We run chart recorders and servo-balanced instruments in our own control rooms, and repair them in our own workshop. Their small DC electric motors are wearing out. We need a replacement that follows a changing signal: it must start and reverse quickly, run alike in both directions and creep smoothly, with no angles at which it prefers to stop.

The instrument supplies plain DC through two wires and reverses the motor by swapping them. There is no room for electronics. The rooms are dry and clean, at 10 to 40 °C. Our technicians must be able to inspect the wearing parts without drawing the rotor, and to replace them with hand tools and a soldering iron.

The instrument fixes these interfaces, measured from its mounting face:

- a centring bore of 15 mm, taking a 1.5 mm deep spigot;
- a clamp of 20 mm bore, from 4 to 29 mm behind the face;
- a pinion on a 3 mm shaft, against a shoulder 2.5 mm ahead of the face, with the shaft tip at 10 mm;
- a 0.6 mm wide key, 3.6 mm over shaft and key, centred 5 mm from the tip;
- a nut on M3 x 0.35, 3 mm long, at the tip.

| Need | Target |
|---|---|
| Supply | 12 V DC |
| Continuous duty, warm, in a 20 °C room | 2.45 mN m at 2,500 rpm or more |
| Starting torque, same conditions | at least 5 mN m |
| Mechanical time constant | at most 25 ms |
| Speed difference between directions | at most 5 % |
| Side load, 5 mm from the shaft tip | 5 N |
| Pull on the leads | 10 N |
| Overall length | at most 62 mm |
| Lead outlet above the 20 mm body | at most 4 mm |
| Mass | at most 85 g |
| Volume | 5,000 a year |
| Price, tooling included | at most €60 |

---

**What the ratings ask of a 20 mm body**

The output is 2.45 mN m at 2,500 rpm, or 0.64 W, at a speed that a winding can give directly, so no gearing is needed. The hard demands are the 25 ms time constant and smooth creeping. The supply is plain reversible DC with no electronics, so the motor commutates itself with brushes. Those brushes are then the wearing parts that the workshop must reach.

**A rotor without an iron core**

A conventional iron-cored rotor, 13 mm across and 23 mm long, weighs about 24 g and has an inertia of 5.1e-7 kg m². With the winding chosen below it would take 5.1e-7 x 48.6 / 0.0216² = 53 ms. Its slots would also pull toward the poles.

So the winding itself becomes the rotor: a bonded copper cup, 15.1 mm outside, 13.7 mm inside and 26.5 mm long. Its 2.8 g of copper at 7.2 mm radius gives 1.46e-7 kg m². Hub, shaft and resin bring that to an estimated 2.0e-7, or about 21 ms.

**Magnet inside the cup, steel outside**

The magnet can stand outside the cup or inside it. Outside a cup of this size, a 20 mm body leaves 2.3 mm for magnet and steel together. AlNiCo, at about 50 kA/m, drives at most 115 A through that thickness, while 0.35 T across a 1 mm gap takes 280 A. Inside, the magnet is 13.4 mm across and works along most of its diameter.

The chosen magnet is a ring of AlNiCo 5, 13.4 x 6 x 23 mm, magnetised across its diameter. Ferrite of this shape would give roughly 0.26 T. A rare-earth ring would saturate the housing above about 0.5 T in the gap, so much of its strength would be wasted. It stays in reserve, with a winding to suit, in case the starting torque falls short on test.

The housing is mild steel with a 15.4 mm bore. Its 2.3 mm wall carries 0.35 x 7.2 / 2.3 = 1.1 T, and it is also the clamping body. The cup has 0.15 mm of air on each side.

**Winding against torque and speed**

Seven coils of 115 turns in 0.085 mm wire lie two layers deep. At 0.35 T they give 21.6 mN m/A. The warm resistance is 48.6 ohms, brushes included. Allowing 0.3 mN m of friction:

- rated current: 2.75 / 21.6 = 0.13 A;
- rated speed: (12 - 0.1275 x 48.6) / 0.0216 = 269 rad/s, or 2,570 rpm;
- starting torque: 21.6 x 12 / 48.6 - 0.3 = 5.0 mN m.

The rated speed depends little on the field, but its margin is thin. With 10 % less field the current rises to 0.1415 A and warms the winding by about 6 K more, to 49.6 ohms. That leaves (12 - 0.1415 x 49.6) / 0.01944 = 256 rad/s, or about 2,450 rpm, just under the target. The starting torque follows the field directly.

**Holding a cup inside two narrow gaps**

The front shield is one piece of aluminium with a hollow stem that carries the magnet. Pilot, stem and reamed bore are turned in one chucking, so the magnet runs true to the housing. Making both shields in steel would add about 12 g and exceed the mass limit.

The stem's bore is 4 mm and the shaft's body 3.85 mm. That leaves 0.075 mm a side, half the air gap, so the shaft guides the cup during assembly before it can touch either wall.

The 5 N side load acts 6.7 mm ahead of the front bearing's centre, and the bearings stand 40.8 mm apart. The front one takes 5.8 N and the rear one 0.8 N. A plain bearing with a friction coefficient of 0.1 would cost 5.8 x 0.1 x 1.5 = 0.9 mN m, a third of the rated torque. Two 3 x 7 x 3 mm ball bearings are used instead. Bending stress in the 3 mm shaft is 33.5 / 2.65 = 13 MPa.

The front bearing locates the rotor. The rear one slides, preloaded with 1.5 N by a wave washer.

The shaft's front end is ground to 2.99 mm at most, and the bearing's bore is 2.992 mm at least. So the front bearing slides on, and so does the collar that is the pinion's shoulder. The pinion's nut clamps both against the shaft's own shoulder; until then a dab of lacquer holds the collar. A pressed collar would shut the front bearing in, and 0.015 mm of interference would take its bore past yield. On a tight journal, drawing the armature would load the bearing's balls.

**Commutator and brushes at this price**

Precious-metal brushes on a silver-alloy track would suit the small current, but the price aim decides for copper segments and copper-graphite brushes. Seven stamped segments are moulded into a glass-filled PPS hub together with the hardened stainless shaft. The track is then turned to 5 mm, and the cup's seat with it.

Bronze leaf springs press each brush with about 0.15 N. Their moulded carrier turns 6 degrees either way in the rear shield, so that speed can be matched in both directions.

**Turned shells, moulded and stamped small parts**

At 5,000 a year the housing, shields, cover and ring are turned from tube or bar. A drawn housing would need dies, and its seats would still have to be turned. Moulds and press tools go where they save handwork: hub, brush carrier, segments and springs. Bearings, magnet, brushes, wire, pins and screws are bought. The coils are wound on a former and baked on the hub's seat.

**Leads that do not pull on the solder**

Two leads leave through a brass bushing flared into a lug of the rear shield. A TPU sleeve moulded on both leads bears on a step in the bushing, so a pull goes to the shield. Inside, the leads lie in bows with slack for setting the carrier.

**Assembly, and the way back in**

1. Bond the magnet on the stem, screw the front shield to the housing and charge the magnet there.
2. Fit the front bearing and its cap, then slide the armature in from the rear. Slide on the collar with a dab of lacquer and fit the key.
3. Slide the rear shield on with its brush gear. A ramp on the hub lifts the brushes on to the track.
4. Fit the rear bearing, three screws and the washer. Run the motor, set the carrier and close the rear cap.
5. Wrap the insulating liner round, then fit the cover and the threaded ring.

For inspection, the ring comes off and the slotted cover slides back past the bushing. An 11 mm window then shows the brushes, seen at a slant past a spring leaf. Three screws release the rear shield with its brush gear. The rear bearing is free to slide in its seat and on its journal, and the rotor stays in.

With the nut, pinion, key and collar off as well, the armature draws out to the rear. Once the front cap is off, a 3.8 mm rod through the stem pushes the front bearing out.

**Check against the brief**

| Target | Verdict |
|---|---|
| 12 V, plain reversible DC | met |
| 2,500 rpm at 2.45 mN m | to be tested: 2,570 rpm calculated, 3 % margin |
| Starting torque 5 mN m | to be tested: 5.0 calculated, no margin |
| Time constant 25 ms | to be tested: about 21 ms estimated |
| Directions within 5 % | to be tested; adjustable |
| Smooth creeping, no preferred angles | to be tested: no slotted iron turns, but the brushes and the steel shaft inside the magnet add some drag. The shaft's share must be calculated; if the 0.3 mN m allowed for friction doesn't cover it as well, the shaft needs a non-magnetic steel |
| Side load 5 N | met: 13 MPa in the shaft, or about 40 at its sharp shoulder, against a fatigue limit above 200 for 420 steel; 5.8 N on the front ball bearing, against a static rating of about 100 N |
| Lead pull 10 N | to be tested: grip of the sleeve on the leads, and the soft sleeve's hold on a step only 0.2 mm high. There 10 N on 1.74 mm² makes 5.7 MPa, much for TPU, so the step must be raised, or the sleeve's bond in the bushing shown to carry the pull |
| Length 62 mm | met: 56 mm over the rear screw heads |
| Lead outlet 4 mm | met: 3 mm |
| Mass 85 g | met by estimate: 74 g |
| Clamp, spigot, shaft, key and thread | met in nominal size; spigot and body are drawn at their bores' full 15 and 20 mm, so their tolerances have yet to be set; the shaft is 0.01 mm under 3 mm, so that bearing and collar slide |
| Inspection, and repair with hand tools | met: the brushes are soldered to their springs, and both bearings slide on their journals, the front one with at least 2.992 - 2.990 = 0.002 mm of play. The track is part of the rotor, so a worn one is changed with a spare armature, also by hand. Whether the nut keeps the front bearing's inner ring from creeping has to be tested |
| 5,000 a year | not shown yet: the processes suit it, but the hours and stations to wind, bake and balance about 20 rotors each working day must be worked out |
| €60 | not costed; copper-graphite brushes and turned shells serve it, but parts, labour and tooling must be priced before release |

The trade-offs are these:

- The 0.35 T field is an estimate and must be measured.
- In a 40 °C room the warmer winding lowers the rated speed to about 2,380 rpm and the starting torque to about 4.7 mN m. The targets are set for 20 °C, so the buyer must be asked whether this is enough.
- The magnet weakens if the front shield is taken out of the housing, and must then be charged again.
- Brush force falls by half after about 0.4 mm of wear. Brush life is untested.
- There are no rubber seals, which suits only clean rooms.

design.py (build123d, millimetres) builds the pieces and their assembly, and ends with product, the parts list, where each made piece names the folder of its shop programs. Its other words: bodies: what moves as one, the first standing still; joins: how the copies of a body hold; joints: a tree, each at 0 in the pose drawn; flexible: thin and springy; cables: drawn only; order: each copy with the way it comes from, and how far; show: about six seconds of the product at work; stands: false if it is held, hung or bolted down; mounted: what a wall, door or bench holds; part_of: the larger machine; in_place: wound, tied or threaded where it sits; yearly: how many are made in a year; spec: the ratings, loads, sizes and flows of such a product; drives: what moves each axis.

FILE: design.py
"""DPR-32-N1 hollow-armature DC micromotor: 12 V, 2500 rpm, 2.45 mN m."""

import math

from build123d import *


# Each round piece has its axis on z, which points to the rear; x points to the lead bushing.
# A size named ..._AT or ..._END is a station: millimetres behind the motor's front face.

# Outside
BODY_D = 20  # clamping diameter
BODY_END = 46
RIM_END = 2
HOUSING_END = 32.3
COVER_END = 41.1
RING_END = 43.2
SPIGOT_D, SPIGOT_L = 15, 1.5  # centres the motor in its host
RECESS_D, RECESS_END = 13.4, 0.2
EDGE, LEAD_IN = 0.15, 0.3  # chamfers: broken edges, and ends that enter a fit
SLIP = 0.03  # play of a pilot, off the shaft
BOND = 0.04  # play of a bonded seat, off the shaft
ROLL = 40

# M1.6 slotted screws, all locked with lacquer: head diameter, head height, length
SCREW_D, SCREW_PITCH, SCREW_HOLE = 1.6, 0.35, 1.7
TAP_DRILL = SCREW_D - SCREW_PITCH
SLOT_W, SLOT_DEPTH = 0.4, 0.45
RIM_SCREW = (2.3, 1.1, 3)  # DIN 920
CAP_SCREW = (3, 1, 4)  # DIN 84
CARRIER_SCREW = (2.3, 1.1, 4)  # DIN 920, tightened with 0.03 N m on the ledges of its setting slot
SHIELD_SCREW = (3, 0.96, 3)  # DIN 963
RIM_SCREWS, RIM_SCREW_R = 4, 8.75
NOTCH_W, NOTCH_DEPTH, NOTCH_R = 2.5, 1.3, 7.3  # the notches run in through the spigot's wall
RIM_TAP_DEPTH, RIM_DRILL_DEPTH = 2.85, 3.4

# Spring pins, ISO 8752: one clocks the magnet to the front shield, one that shield to the housing
PIN_D, PIN_BORE, PIN_L, PIN_PLAY, PIN_GRIP = 1, 0.6, 4, 0.1, 3
MAGNET_PIN_R, POLE_ANGLE, RIM_PIN_ANGLE = 5, 90, 45

# Bearings: 683 with two shields, seats H7. Both slide on their journals; the front one locates, clamped by the pinion's nut, and the rear one slides in its seat too
BEARING_BORE, BEARING_D, BEARING_W = 3, 7, 3
INNER_RING_D, OUTER_RING_BORE = 4.3, 5.7
JOURNAL_PLAY = 0.01
WAVE_D, WAVE_BORE, WAVE_T, WAVES, WAVE_FREE, WAVE_FITTED = 6.9, 5.5, 0.06, 3, 0.8, 0.5  # 5 N/mm: 1.5 N of preload
FRONT_BEARING_END = RECESS_END + BEARING_W

# Bearing caps
CAP_T, CAP_SCREW_R = 0.5, 5
FRONT_CAP_D, FRONT_CAP_BORE = 13, 4.8
REAR_CAP_D = 13.6  # covers the setting slots
FRONT_CAP_ANGLE, REAR_CAP_ANGLE = -45, -70

# Magnetic circuit
MAGNET_D, MAGNET_BORE, MAGNET_L, MAGNET_AT = 13.4, 6, 23, 5.5
MAGNET_END = MAGNET_AT + MAGNET_L
MAGNET_SLOT_DEPTH = 1
AIR_GAP, CUP_WALL, CUP_L = 0.15, 0.7, 26.5
CUP_BORE = MAGNET_D + 2 * AIR_GAP
CUP_D = CUP_BORE + 2 * CUP_WALL
HOUSING_BORE = CUP_D + 2 * AIR_GAP
CUP_END = MAGNET_AT + CUP_L

# Front seat and the magnet's stem. The stem's reamed bore guides the shaft before the cup reaches its air gaps
SEAT_D, SEAT_END = 15, 5
PILOT_END = 4.7
STEM_BORE, STEM_FUNNEL, STEM_MOUTH, MAGNET_STOP_D = 4, 4.8, 5.5, 8

# Cover and ring
COVER_D, COVER_WALL = 19, 0.35
COVER_BORE = COVER_D - 2 * COVER_WALL
COVER_GRIP, COVER_GAP = 0.03, 0.1  # the slotted cover is sprung on the skirt, and stands clear of the ring
COVER_L = COVER_END - COVER_GAP - HOUSING_END
RING_THREAD, RING_PITCH, RING_RELIEF_D, RING_RELIEF_W = 16, 0.5, 15.3, 0.9
RING_SLOT_W, RING_SLOT_DEPTH, RING_ANGLE = 1.5, 0.6, 10
LINER_T, LINER_W, LINER_ARC = 0.2, 2.8, 326

# The housing's skirt, bored wide from the magnet's end on, so that the cup goes in freely
SKIRT_D, SKIRT_BORE, SKIRT_END, SKIRT_TAPER = COVER_BORE + COVER_GRIP, 16, 37.5, 0.8
WINDOW_W, WINDOW_AT = 11, 33

# Lead bushing, flared into a lug of the rear shield
BUSHING_AT, BUSHING_D, BUSHING_PROUD, BUSHING_LIP = 38, 4.5, 3, 0.6
BUSHING_WAY = BUSHING_D + 0.1  # its room in lug, skirt and cover
SKIRT_NOTCH_AT = 35.4  # the notch's floor stands clear of the bushing, so that the rear shield seats on its shoulder alone
LUG_X, LUG_W, LUG_T = 7, 6, 0.9
BUSHING_SHANK, BUSHING_BORE, BUSHING_MOUTH, BUSHING_STEP, FLARE_T = 4, 3.3, 2.9, 2, 0.25
BUSHING_L = BODY_D / 2 + BUSHING_PROUD - LUG_X - LUG_T
BUSHING_TAIL = LUG_T + FLARE_T

# Rear shield: a threaded end wall on two legs and the bushing's lug
LEG_AT, LEG_STOP_D, FLANGE_D, BOSS_D = 33.2, 17.8, COVER_BORE - 0.05, 15
WALL_AT, WALL_END = 40.5, BODY_END - CAP_SCREW[1] - CAP_T
LANTERN_BORE = 12
SHIELD_SCREW_ANGLES = (90, 250, 290)  # uneven, so that the shield fits one way only
SHIELD_SCREW_AT, SHIELD_SCREW_TOP, SHIELD_SCREW_HOLE = 34.8, 9, 1.8
SHIELD_SCREW_LAND = SHIELD_SCREW[1] - (SHIELD_SCREW[0] - SCREW_D) / 2
SINK_D = SHIELD_SCREW[0] + SKIRT_D - 2 * (SHIELD_SCREW_TOP - SHIELD_SCREW_LAND)
REAR_BEARING_AT = WALL_END - WAVE_FITTED - BEARING_W
SETTING = 6  # degrees that the brush carrier can be turned each way
ARC_SLOT_W, ARC_RECESS_W, ARC_RECESS_DEPTH = 1.8, 2.5, 1.7

# Shaft
SHAFT_D, TIP_AT, COLLAR_AT = BEARING_BORE, -10, -2.5
TIP_PITCH, TIP_THREAD_L = 0.35, 3  # M3 x 0.35
CENTRE_D = 1
COLLAR_D = 4.3
KEY_W, KEY_OVER, KEY_FROM_TIP, KEY_L = 0.6, 3.6, 5, 3.8
KEY_CUTTER_D, KEY_DEPTH = 6, 0.7
KEY_CENTRE = SHAFT_D / 2 - KEY_DEPTH + KEY_CUTTER_D / 2
KEY_ANGLE = -135
SHAFT_BODY_D = STEM_BORE - AIR_GAP  # its play in the stem is half of the cup's in the air gaps
NECK_D, NECK_END, SHOULDER_EDGE = 2.5, 37, 0.05  # the neck is knurled under the hub
SHAFT_END = REAR_BEARING_AT + BEARING_W - 0.1

# Winding: hexagonal coils, one side in the inner layer and one in the outer
COILS, TURNS, WIRE_D, COATED_WIRE_D = 7, 115, 0.085, 0.1
COIL_SPAN, COIL_NOSE, COIL_SKEW = 145, 0.7, 7.5
COIL_STRAIGHT = CUP_L - 2 * (COIL_NOSE + COIL_SKEW)
COIL_RESIN = 0.02  # film between neighbouring coils and layers
CUP_MEAN_D = CUP_BORE + CUP_WALL

# Hub: a dish whose rim is the cup's seat and ends in its shoulder
HUB_AT, HUB_T, HUB_RIM_BORE, HUB_FLANGE_T, HUB_ROUND, HUB_DRAFT = MAGNET_END + 0.5, 2, 11.4, 0.8, 0.4, 3
HUB_SEAT_D, HUB_SEAT_L = CUP_BORE - COIL_RESIN, CUP_END - HUB_AT
HUB_L = HUB_SEAT_L + HUB_FLANGE_T
WIRE_WAY = 0.8

# Commutator: each segment's riser and claw are buried in the hub, and a forked tang stands clear of the winding
COMMUTATOR_D, SEGMENT_T, SEGMENT_GAP, SEGMENT_BEND_R = 5, 0.4, 0.4, 0.35
SKIM, SKIM_FROM, UNDERCUT = 0.04, 33, 0.25  # turned off the track from that station on, and the depth of its slots
RISER_AT, RISER_W, TRACK_END, CLAW, RAMP_AT = 30.1, 1.2, 35.5, 0.55, 36
TANG_R, FORK_W, FORK_DEPTH, WIRE_HOOK = 4.8, 0.4, 0.5, 1.2
TANG_END = HUB_AT + HUB_L

# Brush gear. Its own z points to the front, from the carrier's face.
CARRIER_AT, CARRIER_T = 38.5, 1.05
CARRIER_PILOT_D, CARRIER_D, CARRIER_L, CARRIER_W, CARRIER_BORE = LANTERN_BORE - 0.1, 15, 12.2, 9.4, 5
INSERT_D, INSERT_R, INSERT_ANGLE, INSERT_BOSS_D = 2.6, 5.25, 33, 4
INSERT_L = WALL_AT - CARRIER_AT
LEAF_T, LEAF_W, LEAF_BEND_R, LEAF_CORNER_R = 0.15, 1.8, 0.3, 1
LEAF_FREE = 4  # degrees that the leaf is bent further than it sits, at its root and again at its corner: 0.8 of travel, 0.15 N, the brush square
FOOT_Y, FOOT_W, POST_X = 3.3, 2.4, 5.8
LEAF_ROOT_Y, LEAF_ROOT_BEND = 1.7, 2  # where the leaf leaves the post, and its bend there as it sits
TAB_X, TAB_W, TAB_H, TAB_HOLE, TAB_HOLE_Z = 1.5, 2, 2, 0.6, 1.3
TAB_Y = FOOT_Y + (FOOT_W - TAB_W) / 2
ARM_TIP = 1.2
RIVET_D, RIVET_HEAD_D, RIVET_HEAD_H, RIVET_HOLE, RIVET_X = 0.8, 1.44, 0.48, 0.9, (3, 4.6)
BRUSH_AT, BRUSH_W, BRUSH_H, BRUSH_EDGE, BRUSH_LEAD_IN = 34.3, 1.6, 1.7, 0.2, 0.4
BRUSH_BACK = COMMUTATOR_D / 2 + BRUSH_H
BRUSH_Z = CARRIER_AT - BRUSH_AT

# Leads
LEAD_D, STRAND_D, LEAD_PITCH = 1, 0.5, 1.25

# Ratings, worked out from the winding (SI units), as it stands after lasting work: it loses 0.9 W through 30 K/W
VOLTS, RATED_TORQUE, RATED_RPM = 12, 2.45e-3, 2500
GAP_TESLA, BRUSH_OHMS, FRICTION_TORQUE, WARMING = 0.35, 2, 0.3e-3, 28
HALF_SPAN = math.radians(COIL_SPAN / 2)
TURN_L = 2 * COIL_STRAIGHT + 4 * math.hypot(COIL_SKEW, HALF_SPAN * CUP_MEAN_D / 2) + 2 * COIL_NOSE
SKEWS_IN_FIELD = (1, (MAGNET_L - COIL_NOSE - COIL_SKEW - COIL_STRAIGHT) / COIL_SKEW)  # the rear skew ends on the hub
LINKED_L = COIL_STRAIGHT * math.sin(HALF_SPAN) + sum(COIL_SKEW * (math.cos((1 - f) * HALF_SPAN) - math.cos(HALF_SPAN)) / HALF_SPAN for f in SKEWS_IN_FIELD)
FLUX = GAP_TESLA * CUP_MEAN_D * LINKED_L * 1e-6 * math.sin(math.pi / COILS) * COILS / math.pi
TORQUE_CONSTANT = COILS * TURNS * FLUX / math.pi  # 21.6 mN m/A
OHMS = 1.72e-5 * (1 + 0.00393 * WARMING) * COILS * TURNS * TURN_L / (math.pi * WIRE_D**2) + BRUSH_OHMS  # 49, and 44 cold: two paths in parallel
RATED_AMPS = (RATED_TORQUE + FRICTION_TORQUE) / TORQUE_CONSTANT  # 0.13
LOADED_RPM = (VOLTS - RATED_AMPS * OHMS) / TORQUE_CONSTANT * 30 / math.pi  # 2570
STARTING_TORQUE = TORQUE_CONSTANT * VOLTS / OHMS - FRICTION_TORQUE  # 5.0 mN m

UP = (Align.CENTER, Align.CENTER, Align.MIN)
DOWN = (Align.CENTER, Align.CENTER, Align.MAX)


def half_section(*corners):
    """The sketch of a turned piece, from corners (diameter, z) or (diameter, z, chamfer)."""
    with BuildSketch(Plane.XZ) as sketch:
        with BuildLine():
            Polyline([(c[0] / 2, c[1]) for c in corners], close=True)
        make_face()
        for d, z, size in (c for c in corners if len(c) == 3):
            chamfer(sketch.vertices().sort_by_distance((d / 2, z, 0))[0], size)
    return sketch.sketch


def ring_sector(bore, outside, angle):
    """A sector of a ring, centred on +x."""
    with BuildSketch() as sketch:
        with BuildLine():
            outer = CenterArc((0, 0), outside / 2, -angle / 2, angle)
            inner = CenterArc((0, 0), bore / 2, -angle / 2, angle)
            Line(outer @ 0, inner @ 0)
            Line(outer @ 1, inner @ 1)
        make_face()
    return sketch.face()


def radial_planes(radius, z):
    """Planes that face outward at the rear shield's screws."""
    return [Plane(Rot(0, 0, angle) * Pos(radius, 0, z) * Rot(0, 90, 0)) for angle in SHIELD_SCREW_ANGLES]


# Stator


def make_housing():
    """The outer stator, which closes the flux. z = 0 at its front face."""
    step, taper, shoulder, length = (at - RIM_END for at in (SEAT_END, MAGNET_END, HOUSING_END, SKIRT_END))
    with BuildPart() as part:
        revolve(half_section(
            (SEAT_D, 0, EDGE), (BODY_D, 0, EDGE), (BODY_D, shoulder, EDGE), (SKIRT_D, shoulder), (SKIRT_D, length, LEAD_IN),
            (SKIRT_BORE, length, LEAD_IN), (SKIRT_BORE, taper + SKIRT_TAPER), (HOUSING_BORE, taper), (HOUSING_BORE, step), (SEAT_D, step)), Axis.Z)
        with PolarLocations(RIM_SCREW_R, RIM_SCREWS):
            Cylinder(SCREW_D / 2, RIM_TAP_DEPTH, align=UP, mode=Mode.SUBTRACT)
            Cylinder(TAP_DRILL / 2, RIM_DRILL_DEPTH, align=UP, mode=Mode.SUBTRACT)
        with PolarLocations(RIM_SCREW_R, 1, RIM_PIN_ANGLE):
            Cylinder(PIN_D / 2, PIN_GRIP, align=UP, mode=Mode.SUBTRACT)
        with Locations(*radial_planes(SKIRT_D / 2, SHIELD_SCREW_AT - RIM_END)):
            CounterSinkHole(SHIELD_SCREW_HOLE / 2, SINK_D / 2, depth=SKIRT_D - SKIRT_BORE, counter_sink_angle=90)
        # A notch for the lead bushing, and opposite it a window on the brushes and the track.
        for side, width, start in ((1, BUSHING_WAY, SKIRT_NOTCH_AT), (-1, WINDOW_W, WINDOW_AT)):
            with Locations((side * BODY_D / 2, 0, length)):
                Box(BODY_D, width, SKIRT_END - start, align=DOWN, mode=Mode.SUBTRACT)
    return part.part


def make_front_shield():
    """In one piece with the hollow stem that carries the magnet. z = 0 at the motor's front face."""
    pilot, stem = SEAT_D - SLIP, MAGNET_BORE - BOND
    with BuildPart() as part:
        revolve(half_section(
            (BEARING_D, RECESS_END, LEAD_IN), (RECESS_D, RECESS_END), (RECESS_D, -SPIGOT_L, EDGE), (SPIGOT_D, -SPIGOT_L, EDGE),
            (SPIGOT_D, 0), (BODY_D, 0, EDGE), (BODY_D, RIM_END, EDGE), (pilot, RIM_END), (pilot, PILOT_END, LEAD_IN),
            (MAGNET_STOP_D, PILOT_END), (MAGNET_STOP_D, MAGNET_AT), (stem, MAGNET_AT), (stem, MAGNET_END, LEAD_IN),
            (STEM_BORE, MAGNET_END, (STEM_FUNNEL - STEM_BORE) / 2), (STEM_BORE, FRONT_BEARING_END, (STEM_MOUTH - STEM_BORE) / 2),
            (BEARING_D, FRONT_BEARING_END)), Axis.Z)
        with BuildSketch(Plane.XY.offset(NOTCH_DEPTH)):
            with PolarLocations((NOTCH_R + BODY_D / 2) / 2, RIM_SCREWS):
                SlotCenterToCenter(BODY_D / 2 - NOTCH_R, NOTCH_W)
        extrude(amount=-NOTCH_DEPTH - SPIGOT_L, mode=Mode.SUBTRACT)
        with PolarLocations(RIM_SCREW_R, RIM_SCREWS):
            Hole(SCREW_HOLE / 2)
        with PolarLocations(CAP_SCREW_R, 2, FRONT_CAP_ANGLE):
            Hole(SCREW_D / 2)
        with PolarLocations(MAGNET_PIN_R, 1, POLE_ANGLE):
            Hole(PIN_D / 2)
        with Locations((0, 0, RIM_END)), PolarLocations(RIM_SCREW_R, 1, RIM_PIN_ANGLE):
            Cylinder((PIN_D + PIN_PLAY) / 2, PIN_L - PIN_GRIP + PIN_PLAY, align=DOWN, mode=Mode.SUBTRACT)
    return part.part


def make_magnet():
    """The inner stator; its poles lie on x, and so does the slot for the pin"""
    with BuildPart() as part:
        Cylinder(MAGNET_D / 2, MAGNET_L, align=UP)
        Hole(MAGNET_BORE / 2)
        chamfer(part.edges().filter_by(GeomType.CIRCLE), LEAD_IN)
        Box(BODY_D, PIN_D + PIN_PLAY, MAGNET_SLOT_DEPTH, align=UP, mode=Mode.SUBTRACT)
    return part.part


def cap(outside, bore=None):
    with BuildPart() as part:
        with BuildSketch():
            Circle(outside / 2)
            with PolarLocations(CAP_SCREW_R, 2):
                Circle(SCREW_HOLE / 2, mode=Mode.SUBTRACT)
            if bore:
                Circle(bore / 2, mode=Mode.SUBTRACT)
        extrude(amount=CAP_T)
    return part.part


def make_front_cap():
    return cap(FRONT_CAP_D, FRONT_CAP_BORE)


def make_rear_cap():
    return cap(REAR_CAP_D)


def make_rear_shield():
    """The ring seats on its flange, so that the three screws bear none of the ring's pull. z = 0 at the tips of the legs"""
    pilot = SKIRT_BORE - SLIP
    shoulder, wall, flange, boss, length = (at - LEG_AT for at in (SKIRT_END, WALL_AT, COVER_END, RING_END, WALL_END))
    relief = flange + RING_RELIEF_W
    with BuildPart() as part:
        revolve(half_section(
            (LANTERN_BORE, 0, LEAD_IN), (pilot, 0, LEAD_IN), (pilot, shoulder), (LEG_STOP_D, shoulder), (LEG_STOP_D, wall), (FLANGE_D, wall),
            (FLANGE_D, flange, EDGE), (RING_RELIEF_D, flange), (RING_RELIEF_D, relief), (RING_THREAD, relief), (RING_THREAD, boss),
            (BOSS_D, boss + (RING_THREAD - BOSS_D) / 2), (BOSS_D, length, LEAD_IN), (BEARING_D, length, LEAD_IN), (BEARING_D, wall), (LANTERN_BORE, wall)), Axis.Z)
        with BuildSketch():
            Rectangle(BODY_D, WINDOW_W)
            with Locations((LUG_X, 0)):
                Rectangle(BODY_D, LUG_W, align=(Align.MIN, Align.CENTER), mode=Mode.SUBTRACT)
        extrude(amount=wall, mode=Mode.SUBTRACT)
        with Locations(Plane((BODY_D / 2, 0, BUSHING_AT - LEG_AT), z_dir=(1, 0, 0))):
            CounterBoreHole(BUSHING_SHANK / 2, BUSHING_WAY / 2, BODY_D / 2 - LUG_X - LUG_T, depth=BODY_D / 2)
        for width, depth in ((ARC_RECESS_W, ARC_RECESS_DEPTH), (ARC_SLOT_W, length - wall)):
            with BuildSketch(Plane.XY.offset(length)):
                for angle in (INSERT_ANGLE, INSERT_ANGLE + 180):
                    with BuildLine(mode=Mode.PRIVATE):
                        path = CenterArc((0, 0), INSERT_R, angle - SETTING, 2 * SETTING)
                    SlotArc(path, width)
            extrude(amount=-depth, mode=Mode.SUBTRACT)
        with Locations((0, 0, wall)), PolarLocations(CAP_SCREW_R, 2, REAR_CAP_ANGLE):
            Cylinder(SCREW_D / 2, length - wall, align=UP, mode=Mode.SUBTRACT)
        with Locations(*radial_planes(pilot / 2, SHIELD_SCREW_AT - LEG_AT)):
            Hole(SCREW_D / 2, depth=pilot - LANTERN_BORE)
    return part.part


# Cover and lead outlet


def make_cover():
    with BuildPart() as part:
        Cylinder(COVER_D / 2, COVER_L, align=UP)
        Hole(COVER_BORE / 2)
        # The slot lets it slide past the bushing
        with BuildSketch(Plane.YZ):
            SlotCenterToCenter(2 * (BUSHING_AT - HOUSING_END), BUSHING_WAY, rotation=90)
        extrude(amount=COVER_D, mode=Mode.SUBTRACT)
    return part.part


def make_cover_liner():
    """Insulating film round the rear shield's windows, between skirt and flange, open at the bushing"""
    with BuildPart() as part:
        extrude(ring_sector(LEG_STOP_D, LEG_STOP_D + 2 * LINER_T, LINER_ARC), LINER_W, dir=(0, 0, 1))
    return part.part


def make_cover_ring():
    """Keeps the cover on. It is screwed against the rear shield's flange with 0.5 N m, and locked with lacquer. z = 0 at that face."""
    length = RING_END - COVER_END
    with BuildPart() as part:
        revolve(half_section((RING_THREAD, 0), (BODY_D, 0, EDGE), (BODY_D, length, EDGE), (RING_THREAD, length)), Axis.Z)
        with Locations((0, 0, length)):
            Box(2 * BODY_D, RING_SLOT_W, RING_SLOT_DEPTH, align=DOWN, mode=Mode.SUBTRACT)
    return part.part


def bushing(tail):
    """z = 0 at the shoulder that sits on the lug; tail: the corners of the inner end."""
    with BuildPart() as part:
        revolve(half_section(
            (BUSHING_SHANK, 0), (BUSHING_D, 0), (BUSHING_D, BUSHING_L), (BUSHING_MOUTH, BUSHING_L), (BUSHING_MOUTH, BUSHING_STEP),
            (BUSHING_BORE, BUSHING_STEP), *tail), Axis.Z)
        fillet(part.edges().group_by(Axis.Z)[-1].sort_by(SortBy.RADIUS)[-1], BUSHING_LIP)
    return part.part


def make_lead_bushing():
    return bushing([(BUSHING_BORE, -BUSHING_TAIL), (BUSHING_D, -BUSHING_TAIL), (BUSHING_D, -LUG_T), (BUSHING_SHANK, -LUG_T)])


def make_lead_sleeve():
    """The strain relief: moulded on both leads, it passes their pull to the step in the bushing. z as in the bushing"""
    head, nose = BUSHING_BORE - BOND, BUSHING_MOUTH - BOND
    with BuildPart() as part:
        revolve(half_section(
            (0, -BUSHING_TAIL), (head, -BUSHING_TAIL), (head, BUSHING_STEP), (nose, BUSHING_STEP), (nose, BUSHING_L), (0, BUSHING_L)), Axis.Z)
        with GridLocations(0, LEAD_PITCH, 1, 2):
            Hole(LEAD_D / 2)
    return part.part


# Rotor


def make_shaft():
    """z is the station."""
    journal = SHAFT_D - JOURNAL_PLAY
    with BuildPart() as part:
        revolve(half_section(
            (0, TIP_AT + CENTRE_D / 2), (CENTRE_D, TIP_AT), (journal, TIP_AT, LEAD_IN), (journal, FRONT_BEARING_END),
            (SHAFT_BODY_D, FRONT_BEARING_END), (SHAFT_BODY_D, HUB_AT), (NECK_D, HUB_AT), (NECK_D, NECK_END), (SHAFT_BODY_D, NECK_END),
            (SHAFT_BODY_D, REAR_BEARING_AT, SHOULDER_EDGE), (journal, REAR_BEARING_AT), (journal, SHAFT_END, LEAD_IN), (0, SHAFT_END)), Axis.Z)
        with BuildSketch(Plane.XZ):
            with Locations((KEY_CENTRE, TIP_AT + KEY_FROM_TIP)):
                Circle(KEY_CUTTER_D / 2)
        extrude(amount=KEY_W / 2, both=True, mode=Mode.SUBTRACT)
    return part.part


def make_key():
    """A segment key, lying flat; x = 0 on the shaft's axis."""
    with BuildPart() as part:
        with BuildSketch():
            with Locations((KEY_CENTRE, 0)):
                Circle(KEY_CUTTER_D / 2)
            Rectangle(KEY_OVER - SHAFT_D / 2, KEY_L, align=(Align.MIN, Align.CENTER), mode=Mode.INTERSECT)
        extrude(amount=KEY_W)
    return part.part


def make_collar():
    """The shoulder for the host's pinion. It slides on the shaft, and the pinion's nut clamps it on the front bearing's inner ring."""
    bore, length = SHAFT_D, RECESS_END - COLLAR_AT
    with BuildPart() as part:
        revolve(half_section((bore, 0, EDGE), (COLLAR_D, 0, EDGE), (COLLAR_D, length, EDGE), (bore, length, EDGE)), Axis.Z)
    return part.part


def segment_section(claw, tang):
    """The edge view of a segment as formed: claw, blade, riser, and the tang up to this height. z = 0 at the hub's front face."""
    half = SEGMENT_T / 2
    blade, riser, end, outer = COMMUTATOR_D / 2 + SKIM - half, RISER_AT + half - HUB_AT, TRACK_END - HUB_AT, TANG_R + half
    with BuildSketch(Plane.XZ) as sketch:
        with BuildLine():
            FilletPolyline((blade - claw, end + claw), (blade, end), (blade, riser), (outer, riser), (outer, tang), radius=SEGMENT_BEND_R + half)
        trace(line_width=SEGMENT_T)
    return sketch.sketch


def commutator_segment(track):
    """A segment whose blade is turned to this diameter. z = 0 at the hub's front face."""
    root, margin = RISER_AT + SEGMENT_T + SEGMENT_BEND_R - HUB_AT, TANG_R - COMMUTATOR_D / 2
    with BuildPart() as part:
        revolve(Rot(0, 0, -180 / COILS) * segment_section(CLAW, HUB_L), Axis.Z, 360 / COILS)
        with PolarLocations(0, COILS, 180 / COILS):
            Box(BODY_D, SEGMENT_GAP, BODY_D, align=(Align.MIN, Align.CENTER, Align.MIN), mode=Mode.SUBTRACT)
        with GridLocations(0, RISER_W + TANG_R, 1, 2):
            Box(BODY_D, TANG_R, root, align=UP, mode=Mode.SUBTRACT)
            with Locations((TANG_R, 0)):
                Box(margin, TANG_R, HUB_L, align=UP, mode=Mode.SUBTRACT)
        with Locations((TANG_R, 0, HUB_L)):
            Box(margin, FORK_W, FORK_DEPTH, align=DOWN, mode=Mode.SUBTRACT)
        with BuildSketch(Plane.XY.offset(SKIM_FROM - HUB_AT)):
            Circle(track / 2 + 2 * SKIM)
            Circle(track / 2, mode=Mode.SUBTRACT)
        extrude(amount=NECK_END - SKIM_FROM, mode=Mode.SUBTRACT)
    return part.part


def make_commutator_segment():
    """A curved blade with a claw at one end, and a riser with a forked tang at the other"""
    return commutator_segment(COMMUTATOR_D)


def hub(seat, shoulder, track):
    """The hub with these sizes at the faces that are turned: the seat's diameter, the shoulder's height and the track's diameter."""
    ramp, length = RAMP_AT - HUB_AT, NECK_END - HUB_AT
    mouth = HUB_RIM_BORE + 2 * (HUB_L - HUB_T) * math.tan(math.radians(HUB_DRAFT))
    with BuildPart() as part:
        revolve(half_section(
            (NECK_D, 0), (seat, 0, LEAD_IN), (seat, shoulder), (CUP_D, shoulder), (CUP_D, HUB_L), (mouth, HUB_L), (HUB_RIM_BORE, HUB_T),
            (track, HUB_T), (track, ramp), (SHAFT_BODY_D, length), (NECK_D, length)), Axis.Z)
        fillet(part.edges().filter_by(GeomType.CIRCLE).filter_by_position(Axis.Z, HUB_T, HUB_T).sort_by(SortBy.RADIUS)[-1], HUB_ROUND)
        # Ways for the coil ends, and the slots between the segments.
        with Locations((0, 0, HUB_SEAT_L)), PolarLocations(CUP_D / 2, COILS):
            Box(CUP_D - 2 * TANG_R, WIRE_WAY, HUB_L, align=UP, mode=Mode.SUBTRACT)
        with Locations((0, 0, HUB_T)), PolarLocations(COMMUTATOR_D / 2, COILS, 180 / COILS):
            Box(2 * UNDERCUT, SEGMENT_GAP, length, align=UP, mode=Mode.SUBTRACT)
        with PolarLocations(0, COILS):
            add(commutator_segment(track), mode=Mode.SUBTRACT)
    return part.part


def make_hub():
    """Moulded round the shaft's neck and the segments; seat, shoulder and track are then turned.
    The ramp at its end lifts the brushes on to the track"""
    return hub(HUB_SEAT_D, HUB_SEAT_L, COMMUTATOR_D)


def make_coil():
    """One of the cup's coils, as the bundle that its turns fill, with its two ends, which are hooked through neighbouring tangs"""
    film = math.degrees(2 * COIL_RESIN / CUP_MEAN_D)
    width = 360 / COILS - film
    nose = ring_sector(CUP_BORE, CUP_D, width)
    layers = ((CUP_BORE + COIL_RESIN, CUP_MEAN_D - COIL_RESIN, COIL_SPAN / 2), (CUP_MEAN_D + COIL_RESIN, CUP_D - COIL_RESIN, -COIL_SPAN / 2))
    beside, level = (FORK_W - COATED_WIRE_D) / 2, TANG_END - FORK_DEPTH + COATED_WIRE_D / 2 - MAGNET_AT
    hook = TANG_R - COATED_WIRE_D / 2
    with BuildPart() as part:
        extrude(nose, COIL_NOSE, dir=(0, 0, 1))
        for bore, outside, twist in layers:
            side = ring_sector(bore, outside, width - film)
            skew = [Solid.extrude_linear_with_rotation(side, (0, 0, 0), (0, 0, COIL_SKEW), turn) for turn in (twist, -twist)]
            add(Pos(0, 0, COIL_NOSE) * skew[0])
            extrude(Pos(0, 0, COIL_NOSE + COIL_SKEW) * Rot(0, 0, twist) * side, COIL_STRAIGHT, dir=(0, 0, 1))
            add(Pos(0, 0, COIL_NOSE + COIL_SKEW + COIL_STRAIGHT) * Rot(0, 0, twist) * skew[1])
        extrude(Pos(0, 0, CUP_L - COIL_NOSE) * nose, COIL_NOSE, dir=(0, 0, 1))
        for hand in (1, -1):
            corner = Rot(0, 0, hand * 180 / COILS) * Pos(0, -hand * beside, 0)
            with BuildLine(Plane.XZ, mode=Mode.PRIVATE) as end:
                FilletPolyline((CUP_MEAN_D / 2, CUP_L), (CUP_MEAN_D / 2, level), (hook, level), (hook, level - WIRE_HOOK), radius=COATED_WIRE_D)
            with BuildSketch(corner * Pos(CUP_MEAN_D / 2, 0, CUP_L)):
                Circle(COATED_WIRE_D / 2)
            sweep(path=corner * end.wire())
    return part.part


# Brush gear


def make_brush_carrier():
    """Turns in the rear shield's bore for setting the neutral; z = 0 at the face that takes the springs"""
    with BuildPart() as part:
        with BuildSketch():
            Circle(CARRIER_D / 2)
            Rectangle(CARRIER_L, CARRIER_W, mode=Mode.INTERSECT)
            Circle(CARRIER_PILOT_D / 2)
        extrude(amount=-CARRIER_T)
        with PolarLocations(INSERT_R, 2, -INSERT_ANGLE):
            Cylinder(INSERT_BOSS_D / 2, INSERT_L, align=DOWN)
            Hole(INSERT_D / 2)
        Hole(CARRIER_BORE / 2)
        with Locations(*[(side * x, side * FOOT_Y) for x in RIVET_X for side in (1, -1)]):
            Hole(RIVET_HOLE / 2)
    return part.part


def strip(plane, corners, radius):
    """The edge view of the leaf: its outer face runs through the corners."""
    with BuildSketch(plane) as sketch:
        with BuildLine():
            FilletPolyline(*corners, radius=radius + LEAF_T)
            offset(amount=LEAF_T, side=Side.LEFT)
        make_face()
    return sketch.sketch


def make_brush_spring():
    """Riveted foot with a solder tab, a post, and an angled leaf that reaches round to the brush"""
    top, arm = BRUSH_Z + LEAF_W / 2, -BRUSH_BACK - LEAF_T
    corner = POST_X - (LEAF_ROOT_Y - arm) * math.tan(math.radians(LEAF_ROOT_BEND))
    with BuildPart() as part:
        foot = strip(Plane.XZ.offset(-FOOT_Y), [(TAB_X, TAB_H), (TAB_X, 0), (POST_X, 0), (POST_X, top)], LEAF_BEND_R)
        extrude(foot, FOOT_W / 2, both=True)
        leaf = strip(Plane.XY.offset(BRUSH_Z), [(-ARM_TIP, arm), (corner, arm), (POST_X, LEAF_ROOT_Y), (POST_X, FOOT_Y)], LEAF_CORNER_R)
        extrude(leaf, LEAF_W / 2, both=True)
        with Locations(*[(x, FOOT_Y) for x in RIVET_X]):
            Hole(RIVET_HOLE / 2)
        # The tab is cut back from the shaft.
        with Locations((TAB_X, TAB_Y - TAB_W / 2)):
            Box(2 * (LEAF_BEND_R + 2 * LEAF_T), FOOT_W, TAB_H, align=(Align.CENTER, Align.MAX, Align.MIN), mode=Mode.SUBTRACT)
        with Locations(Plane((TAB_X, TAB_Y, TAB_HOLE_Z), z_dir=(1, 0, 0))):
            Cylinder(TAB_HOLE / 2, LEAF_T, align=UP, mode=Mode.SUBTRACT)
    return part.part


def make_brush():
    """Bedded to the commutator. Its running edges are chamfered to pass the slots, and its front edge to climb the shaft's shoulder"""
    with BuildPart() as part:
        Box(BRUSH_W, BRUSH_BACK, LEAF_W, align=(Align.CENTER, Align.MAX, Align.CENTER))
        Hole(COMMUTATOR_D / 2)
        chamfer(part.edges().filter_by(Axis.Z).group_by(Axis.Y)[-1], BRUSH_EDGE)
        with Locations((0, 0, LEAF_W / 2)):
            Cone(COMMUTATOR_D / 2 - EDGE, COMMUTATOR_D / 2 + BRUSH_LEAD_IN, BRUSH_LEAD_IN + EDGE, align=DOWN, mode=Mode.SUBTRACT)
    return part.part


# Standard parts


def make_screw(head_d, head_h, length):
    with BuildPart() as part:
        revolve(half_section((0, head_h), (head_d, head_h, EDGE), (head_d, 0), (SCREW_D, 0), (SCREW_D, -length, EDGE), (0, -length)), Axis.Z)
        with Locations((0, 0, head_h)):
            Box(head_d, SLOT_W, SLOT_DEPTH, align=DOWN, mode=Mode.SUBTRACT)
    return part.part


def make_countersunk_screw(head_d, head_h, length):
    with BuildPart() as part:
        revolve(half_section((0, 0), (head_d, 0), (head_d, -SHIELD_SCREW_LAND), (SCREW_D, -head_h), (SCREW_D, -length, EDGE), (0, -length)), Axis.Z)
        Box(head_d, SLOT_W, SLOT_DEPTH, align=DOWN, mode=Mode.SUBTRACT)
    return part.part


def make_spring_pin():
    with BuildPart() as part:
        revolve(half_section((PIN_BORE, 0), (PIN_D, 0, EDGE), (PIN_D, PIN_L, EDGE), (PIN_BORE, PIN_L)), Axis.Z)
    return part.part


def make_wave_washer():
    """As it sits between the rear outer ring and the cap"""
    rise, angles = (WAVE_FITTED - WAVE_T) / 2, [math.radians(a) for a in range(0, 360, 10)]
    rims = [Edge.make_spline([Vector(d / 2 * math.cos(a), d / 2 * math.sin(a), rise * (1 - math.cos(WAVES * a))) for a in angles], periodic=True)
            for d in (WAVE_BORE, WAVE_D)]
    with BuildPart() as part:
        add(Solid.extrude(Face.make_surface_from_curves(*rims), (0, 0, WAVE_T)))
    return part.part


def make_inner_ring():
    with BuildPart() as part:
        Cylinder(INNER_RING_D / 2, BEARING_W, align=UP)
        Hole(BEARING_BORE / 2)
    return part.part


def make_outer_ring():
    """With its balls and dust shields."""
    shield, recess = INNER_RING_D + 0.1, 0.3
    with BuildPart() as part:
        revolve(half_section(
            (OUTER_RING_BORE, 0), (BEARING_D, 0, EDGE), (BEARING_D, BEARING_W, EDGE), (OUTER_RING_BORE, BEARING_W),
            (OUTER_RING_BORE, BEARING_W - recess), (shield, BEARING_W - recess), (shield, recess), (OUTER_RING_BORE, recess)), Axis.Z)
    return part.part


def make_rivet():
    grip = LEAF_T + CARRIER_T
    with BuildPart() as part:
        with BuildSketch(Plane.XZ):
            with BuildLine():
                Polyline((RIVET_HEAD_D / 2, 0), (RIVET_D / 2, 0), (RIVET_D / 2, -grip), (RIVET_HEAD_D / 2, -grip))
                TangentArc((0, RIVET_HEAD_H), (RIVET_HEAD_D / 2, 0), tangent=(1, 0))
                TangentArc((0, -grip - RIVET_HEAD_H), (RIVET_HEAD_D / 2, -grip), tangent=(1, 0))
                Line((0, RIVET_HEAD_H), (0, -grip - RIVET_HEAD_H))
            make_face()
        revolve(axis=Axis.Z)
    return part.part


def make_insert():
    with BuildPart() as part:
        Cylinder(INSERT_D / 2, INSERT_L, align=DOWN)
        Hole(SCREW_D / 2)
    return part.part


# Places

MOTOR = Pos(0, 0, BODY_D / 2) * Rot(-90, 0, 0) * Rot(0, 0, ROLL)
FLIP = Rot(180, 0, 0)


def at(station, angle=0, radius=0):
    return MOTOR * Rot(0, 0, angle) * Pos(radius, 0, station)


def on_rotor(station, step=0):
    """step: so many coil pitches round from the key."""
    return at(station, KEY_ANGLE + step * 360 / COILS)

GEAR = at(CARRIER_AT) * FLIP
GEAR_SIDES = [GEAR * Rot(0, 0, angle) for angle in (0, 180)]
BUSHING = at(BUSHING_AT, 0, LUG_X + LUG_T) * Rot(0, 90, 0)

if __name__ == "__main__":
    inner_ring, outer_ring, spring_pin = make_inner_ring(), make_outer_ring(), make_spring_pin()
    coil, segment = make_coil(), make_commutator_segment()
    spring, brush, rivet, insert = make_brush_spring(), make_brush(), make_rivet(), make_insert()
    rim_screw, cap_screw, carrier_screw = make_screw(*RIM_SCREW), make_screw(*CAP_SCREW), make_screw(*CARRIER_SCREW)
    shield_screw = make_countersunk_screw(*SHIELD_SCREW)
    assembly = Compound(children=[
        at(RIM_END) * make_housing(),  # Housing-1
        at(0) * make_front_shield(),  # Front shield-1
        at(MAGNET_AT, POLE_ANGLE) * make_magnet(),  # Magnet-1
        at(MAGNET_AT + MAGNET_SLOT_DEPTH - 2 * PIN_PLAY - PIN_L, POLE_ANGLE, MAGNET_PIN_R) * spring_pin,  # Spring pin-1
        at(RIM_END + PIN_GRIP - PIN_L, RIM_PIN_ANGLE, RIM_SCREW_R) * spring_pin,  # Spring pin-2
        *[at(NOTCH_DEPTH, k * 360 / RIM_SCREWS, RIM_SCREW_R) * FLIP * rim_screw for k in range(RIM_SCREWS)],  # Rim screw
        at(RECESS_END - CAP_T, FRONT_CAP_ANGLE) * make_front_cap(),  # Front cap-1
        *[at(RECESS_END - CAP_T, FRONT_CAP_ANGLE + a, CAP_SCREW_R) * FLIP * cap_screw for a in (0, 180)],  # Cap screw
        *[at(station) * outer_ring for station in (RECESS_END, REAR_BEARING_AT)],  # Bearing outer ring
        *[at(station) * inner_ring for station in (RECESS_END, REAR_BEARING_AT)],  # Bearing inner ring
        on_rotor(0) * make_shaft(),  # Shaft-1
        on_rotor(TIP_AT + KEY_FROM_TIP) * Rot(90, 0, 0) * Pos(0, 0, -KEY_W / 2) * make_key(),  # Key-1
        on_rotor(COLLAR_AT) * make_collar(),  # Collar-1
        on_rotor(HUB_AT) * make_hub(),  # Hub-1
        *[on_rotor(MAGNET_AT, k + 0.5) * coil for k in range(COILS)],  # Coil
        *[on_rotor(HUB_AT, k) * segment for k in range(COILS)],  # Commutator segment
        at(LEG_AT) * make_rear_shield(),  # Rear shield-1
        *[at(SHIELD_SCREW_AT, a, SHIELD_SCREW_TOP) * Rot(0, 90, 0) * shield_screw for a in SHIELD_SCREW_ANGLES],  # Shield screw
        GEAR * make_brush_carrier(),  # Brush carrier-1
        *[at(WALL_AT, INSERT_ANGLE + a, INSERT_R) * insert for a in (0, 180)],  # Insert
        *[at(WALL_END - ARC_RECESS_DEPTH, INSERT_ANGLE + a, INSERT_R) * carrier_screw for a in (0, 180)],  # Carrier screw
        *[side * spring for side in GEAR_SIDES],  # Brush spring
        *[side * Pos(0, 0, BRUSH_Z) * brush for side in GEAR_SIDES],  # Brush
        *[side * Pos(x, FOOT_Y, LEAF_T) * rivet for side in GEAR_SIDES for x in RIVET_X],  # Rivet
        at(WALL_END - WAVE_FITTED) * make_wave_washer(),  # Wave washer-1
        at(WALL_END, REAR_CAP_ANGLE) * make_rear_cap(),  # Rear cap-1
        *[at(WALL_END + CAP_T, REAR_CAP_ANGLE + a, CAP_SCREW_R) * cap_screw for a in (0, 180)],  # Cap screw
        at(HOUSING_END) * make_cover(),  # Cover-1
        at((SKIRT_END + WALL_AT - LINER_W) / 2, 180) * make_cover_liner(),  # Cover liner-1
        BUSHING * make_lead_bushing(),  # Lead bushing-1
        BUSHING * make_lead_sleeve(),  # Lead sleeve-1
        at(COVER_END, RING_ANGLE) * make_cover_ring(),  # Cover ring-1
    ])


PINK_LOOPS = [
    (13.4, 47.4, 2.8), (10.3, 52.6, 4.5), (4.7, 55.7, 7), (-2.3, 55.3, 9.5), (-8.6, 51.6, 11.5), (-14.3, 43.2, 14),
    (-16.7, 33.4, 16.3), (-17.2, 23.5, 18.2), (-15, 17.6, 19.3), (-11.5, 14.8, 20), (-5, 13.5, 20.7), (2.5, 14.5, 20.8), (7.4, 16.9, 20.3),
    (12.9, 23.3, 18), (16.5, 30.6, 15.5), (17, 38.4, 13), (14, 46.3, 11), (8.2, 52, 9.5), (0.4, 54.2, 9.5), (-7.3, 52.5, 9.6),
    (-14.1, 46.5, 10.6), (-18.8, 40.2, 12), (-23.2, 30.1, 15.5), (-23.2, 22.5, 18.4), (-20.1, 17.1, 20), (-15.3, 14.7, 21.1),
    (-8.2, 14.2, 22), (0.4, 13.7, 22), (7, 13.4, 21.4), (11.9, 13.3, 20.6)]
GREEN_LOOPS = [
    (13.9, 46.2, 1.2), (10.3, 52.6, 2.5), (4.3, 56.2, 4.5), (-3.1, 55.7, 6.5), (-10, 51.3, 7.9), (-14.7, 43.8, 10.7),
    (-16.9, 33.5, 14.5), (-18, 24.7, 16.5), (-17.2, 18.3, 18), (-15.1, 14.2, 19), (-11, 11.7, 19.8), (-4.8, 11, 20.5), (1.4, 12.2, 20.7),
    (6.6, 14.9, 20.4), (10.2, 19.3, 18.4), (13.5, 26.7, 15.6), (15.1, 33.9, 13.5), (13.8, 41.6, 11), (9.3, 49, 9), (3.4, 52, 7.5), (-5, 51.3, 6.5),
    (-13.4, 45.6, 7.5), (-20.2, 37.9, 10), (-24.4, 30.6, 13), (-26, 25.5, 15.3), (-24.6, 22, 16.9), (-21.3, 20.7, 18.3), (-14.4, 21, 20.6),
    (-7.3, 20.5, 21.9), (-1.8, 20.3, 22.5), (3.3, 19.5, 22.7)]

PINK_BEND = [((12.2, 38, 1.45), (1, 0, 0)), ((14.6, 39, 1.45), (1, 1, 0)), ((15.6, 41.4, 1.5), (0, 1, 0.05))]
GREEN_BEND = [((11.4, 38, 0.5), (1, 0, 0)), ((13.8, 39, 0.5), (1, 1, 0)), ((14.8, 41.4, 0.5), (0, 1, 0))]

# Inside, in the brush gear's frame, as (point, direction): from the solder tab, in a bow that gives slack for the setting, and out through the sleeve
LEAD_Z = CARRIER_AT - BUSHING_AT
PINK_SLEEVE, GREEN_SLEEVE = ([((x, side * LEAD_PITCH / 2, LEAD_Z), (1, 0, 0)) for x in (LUG_X - FLARE_T, BODY_D / 2 + BUSHING_PROUD)] for side in (1, -1))
PINK_INSIDE = [((TAB_X + LEAF_T, TAB_Y, TAB_HOLE_Z), (1, -1.7, 0.7)), ((3.8, 1.2, 1.2), (1, -0.6, -0.4)), *PINK_SLEEVE]
GREEN_INSIDE = [((-TAB_X, -TAB_Y, TAB_HOLE_Z), (1, -0.1, 0.25)), ((3.2, -1.85, 1.35), (1, 0.9, -0.45)), *GREEN_SLEEVE]


def lead(inside, bend, loops, colour):
    """The insulated length and the bare end of one lead."""
    way = [((GEAR * Pos(point)).position, (GEAR * Pos(direction)).position - GEAR.position) for point, direction in inside]
    way += [(Vector(point), Vector(direction)) for point, direction in bend]
    points = [way[-1][0], *map(Vector, loops)]
    way += [(b, (b - a).normalized() + (c - b).normalized()) for a, b, c in zip(points, points[1:], points[2:])]
    bare = [(end, points[-1] - points[-2]) for end in points[-2:]]
    return [{"d": d, "finish": finish, "through": [["stator", list(p), list(v.normalized())] for p, v in run]}
            for d, finish, run in ((LEAD_D, colour, way), (STRAND_D, "copper", bare))]


def made(folder, material, finish, **more):
    return {"folder": folder, "material": material, "finish": finish, **more}


def thread(male, d, pitch, start, end):
    return {"male": male, "d": d, "pitch": pitch, "from": [0, 0, start], "to": [0, 0, end]}


def screw(standard, size, start=0):
    return {"bought": f"{standard} M{SCREW_D}x{size[2]}", "material": "steel", "finish": "zinc steel",
            "threads": [thread(True, SCREW_D, SCREW_PITCH, start, -size[2])]}


def copies(name, *numbers):
    return [f"{name}-{n}" for n in numbers]


EACH = range(1, COILS + 1)
FRONT, REAR = [0, -1, 0], [0, 1, 0]


def way(place, direction=(0, 0, 1)):
    return list((place * Pos(direction)).position - place.position)


def put(names, side, travel):
    return {"put": [names] if isinstance(names, str) else names, "from": side, "travel": travel}


product = {
    "name": "DPR-32-N1 hollow-armature DC micromotor, 12 V",
    "yearly": 5000,
    "pieces": {
        "Housing": made("housing", "mild steel S235", "nickel"),
        "Front shield": made("front_shield", "aluminium 6061-T6", "aluminium"),
        "Magnet": {"bought": f"AlNiCo 5 ring magnet {MAGNET_D} x {MAGNET_BORE} x {MAGNET_L}, ground, two poles across the diameter, slot across one face",
                   "material": "AlNiCo", "finish": "dark grey steel", "grams": 19},
        "Front cap": made("front_cap", "steel DC01", "nickel"),
        "Rear cap": made("rear_cap", "steel DC01", "nickel"),
        "Rear shield": made("rear_shield", "aluminium 6061-T6", "aluminium",
                            threads=[thread(True, RING_THREAD, RING_PITCH, COVER_END + RING_RELIEF_W - LEG_AT, RING_END - LEG_AT)]),
        "Cover": made("cover", "brass C260", "chrome"),
        "Cover liner": made("cover_liner", "PET", "#e6e0c8 plastic", flexible=True),
        "Cover ring": made("cover_ring", "brass C360", "nickel",
                           threads=[thread(False, RING_THREAD, RING_PITCH, 0, RING_END - COVER_END)]),
        "Lead bushing": made("lead_bushing", "brass C260", "nickel", set=True),
        "Lead sleeve": made("lead_sleeve", "TPU", "#7a3030 plastic"),  # fuses with the leads' PVC
        "Shaft": made("shaft", "stainless steel 420", "stainless steel"),
        "Key": made("key", "stainless steel 304", "stainless steel"),
        "Collar": made("collar", "stainless steel 303", "stainless steel"),
        "Hub": made("hub", "PPS-GF40", "#8a6a2c plastic"),  # bears the soldering of the tangs that stand in it
        "Coil": {"bought": f"self-bonding enamelled copper winding wire {WIRE_D} mm, {TURNS * TURN_L / 1000:.0f} m for {TURNS} turns",
                 "material": "copper", "finish": "copper", "grams": round(8.96e-3 * TURNS * TURN_L * math.pi * WIRE_D**2 / 4, 2)},
        "Commutator segment": made("commutator_segment", "copper", "copper"),
        "Brush carrier": made("brush_carrier", "PBT-GF30 V0", "#8a6a2c plastic"),
        "Brush spring": made("brush_spring", "phosphor bronze", "bronze", flexible=True),
        "Brush": {"bought": f"copper-graphite motor brush {BRUSH_W} x {LEAF_W} x {BRUSH_H}, chamfered, tinned back",
                  "material": "copper-graphite", "finish": "#3a302c plastic", "grams": 0.02},
        "Bearing outer ring": {"bought": "BEARING 683"},
        "Bearing inner ring": {"bought": "BEARING 683"},
        "Wave washer": {"bought": f"bearing preload wave washer {WAVE_BORE} x {WAVE_D} x {WAVE_T}, {WAVES} waves, free height {WAVE_FREE}",
                        "material": "spring steel", "finish": "blackened steel", "flexible": True},
        "Spring pin": {"bought": f"spring pin ISO 8752 {PIN_D}x{PIN_L}", "material": "spring steel", "finish": "blackened steel"},
        "Rim screw": screw("slotted pan head screw DIN 920", RIM_SCREW),
        "Cap screw": screw("slotted cheese head screw DIN 84", CAP_SCREW),
        "Carrier screw": screw("slotted pan head screw DIN 920", CARRIER_SCREW),
        "Shield screw": screw("slotted countersunk screw DIN 963", SHIELD_SCREW, -SHIELD_SCREW[1]),
        "Insert": {"bought": f"INSERT M{SCREW_D}x{INSERT_L:g}"},
        "Rivet": {"bought": f"RIVET {RIVET_D}x{LEAF_T + CARRIER_T:g}", "finish": "brass"},
    },
    "bodies": {
        "stator": ["Housing-1"],
        "rotor": ["Shaft-1", "Key-1", "Collar-1", "Hub-1", *copies("Bearing inner ring", 1, 2), *copies("Coil", *EACH), *copies("Commutator segment", *EACH)],
    },
    "joins": [
        ["Magnet-1", "Front shield-1", "glue"],
        ["Spring pin-1", "Front shield-1", "press"],
        ["Spring pin-2", "Housing-1", "press"],
        ["Hub-1", "Shaft-1", "overmould"],
        ["Collar-1", "Shaft-1", "glue"],  # a dab of lacquer, until the pinion's nut clamps it
        ["Key-1", "Shaft-1", "glue"],  # it sticks by a tight fit and a dab of lacquer until the pinion is on

        *[["Hub-1", f"Commutator segment-{k}", "overmould"] for k in EACH],
        *[[f"Coil-{k}", "Hub-1", "glue"] for k in EACH],
        *[[f"Coil-{k}", f"Coil-{k % COILS + 1}", "glue"] for k in EACH],  # by the wire's own bonding coat
        # A closed lap winding: each tang takes the start of one coil and the finish of the one before.
        *[[f"Coil-{k}", f"Commutator segment-{n}", "solder"] for k in EACH for n in (k, k % COILS + 1)],
        *[[f"Brush-{k}", f"Brush spring-{k}", "solder"] for k in (1, 2)],
        *[[f"Insert-{k}", "Brush carrier-1", "press"] for k in (1, 2)],  # knurled, and pressed in hot
        ["Cover-1", "Housing-1", "press"],  # by hand: its slot lets it spring
        ["Lead bushing-1", "Rear shield-1", "stake"],
        ["Lead sleeve-1", "Lead bushing-1", "glue"],
    ],
    "joints": [{"name": "shaft", "type": "hinge", "on": "stator", "moves": "rotor", "at": list(at(RECESS_END + BEARING_W / 2).position), "axis": REAR}],
    "drives": [{"joint": "shaft", "by": ["Magnet-1", "Coil-1"], "rated": RATED_TORQUE, "peak": round(STARTING_TORQUE, 4),
                "speed": 6 * RATED_RPM, "brake": False}],
    # Supply: one rail of 12 V DC from the host, which switches, reverses and fuses it; 0.13 A rated, 0.27 A at stall when cold.
    # Motor: pink lead (plus), Brush spring-1, Brush-1, commutator, both halves of the winding, Brush-2, Brush spring-2, green lead.
    # There is no brake, encoder, sensor or board.
    "cables": [*lead(PINK_INSIDE, PINK_BEND, PINK_LOOPS, "#d9a0a8 plastic"), *lead(GREEN_INSIDE, GREEN_BEND, GREEN_LOOPS, "#b4bca8 plastic")],
    "order": [
        {"group": "armature", "steps": [
            {"put": ["Shaft-1"]},
            put("Hub-1", REAR, 16),  # moulded in place, with the shaft and the segments standing in one die
            *[put(f"Commutator segment-{k}", way(on_rotor(0, k - 1), (1, 0, 0)), 8) for k in EACH],
            # The coils are laid round the hub's seat, against its shoulder, and round a mandrel that is slid on the shaft's ground body.
            # A die closes on them and they are baked there, so the cup runs true within 0.03. Their ends are soldered in the tangs
            # and covered with resin, and dabs of the same resin in the hub's dish balance the rotor.
            *[{"put": [f"Coil-{k}"], "in_place": "wound"} for k in EACH]]},
        {"group": "inner stator", "steps": [
            {"put": ["Front shield-1"]},
            put("Spring pin-1", REAR, 25),
            put("Magnet-1", REAR, 24)]},
        {"group": "brush gear", "steps": [
            {"put": ["Brush carrier-1"]},
            put(copies("Insert", 1, 2), REAR, 4),
            put(copies("Brush spring", 1, 2), FRONT, 4),
            put(copies("Rivet", 1, 3), FRONT, 8),
            put(copies("Rivet", 2, 4), FRONT, 8),
            put(copies("Brush", 1, 2), FRONT, 4)]},
        {"group": "rear end", "steps": [
            {"put": ["Rear shield-1"]},
            put("Lead bushing-1", way(BUSHING), 4),
            put("Lead sleeve-1", way(BUSHING, (0, 0, -1)), 7),  # with its leads, long ends first
            put("@brush gear", FRONT, 12),
            put(copies("Carrier screw", 1, 2), REAR, 8)]},  # the leads are now soldered to the tabs
        {"put": ["Housing-1"]},
        put("Spring pin-2", FRONT, 5),
        put("@inner stator", FRONT, 32),  # the magnet is charged once it is inside, with the skirt's notch for a datum
        put(copies("Rim screw", *range(1, RIM_SCREWS + 1)), FRONT, 8),
        put(["Bearing outer ring-1", "Bearing inner ring-1"], FRONT, 7),
        put("Front cap-1", FRONT, 4),
        put(copies("Cap screw", 1, 2), FRONT, 7),
        put("@armature", REAR, 50),  # its journal slides through the front bearing
        put("Collar-1", FRONT, 13),
        put("Key-1", way(on_rotor(0), (1, 0, 0)), 12),
        put("@rear end", REAR, 14),  # the brushes climb the shaft's shoulder and the hub's ramp by themselves
        put(["Bearing outer ring-2", "Bearing inner ring-2"], REAR, 6),
        *[put(f"Shield screw-{k}", way(at(0, a), (1, 0, 0)), 6) for k, a in enumerate(SHIELD_SCREW_ANGLES, 1)],
        put("Wave washer-1", REAR, 3),  # the motor is now run, and the carrier set for equal speed both ways
        put("Rear cap-1", REAR, 3),
        put(copies("Cap screw", 3, 4), REAR, 6),
        {"put": ["Cover liner-1"], "in_place": "wound"},
        put("Cover-1", REAR, 16),
        put("Cover ring-1", REAR, 8),
    ],
    "show": [
        {"move": {"shaft": 360}, "seconds": 1.5},
        {"move": {"shaft": 1440}, "seconds": 2.5, "steady": True},
        {"move": {"shaft": 720}, "seconds": 2},
    ],
    "stands": False,
    "mounted": ["Housing-1"],
    "part_of": "instrument drive, which clamps the motor round its body",
    "spec": {
        "grams": 74,
        "volts": VOLTS,
        "watts": round(VOLTS * RATED_AMPS, 1),
        "mates": [["Shaft-1", f"M{SHAFT_D}x{TIP_PITCH}"]],
        "loads": [{"on": "Shaft-1", "newtons": 5, "way": [0, 0, -1], "at": list(at(TIP_AT + KEY_FROM_TIP).position)},
                  {"joint": "shaft", "newton_metres": round(STARTING_TORQUE, 4)}],
    },
}
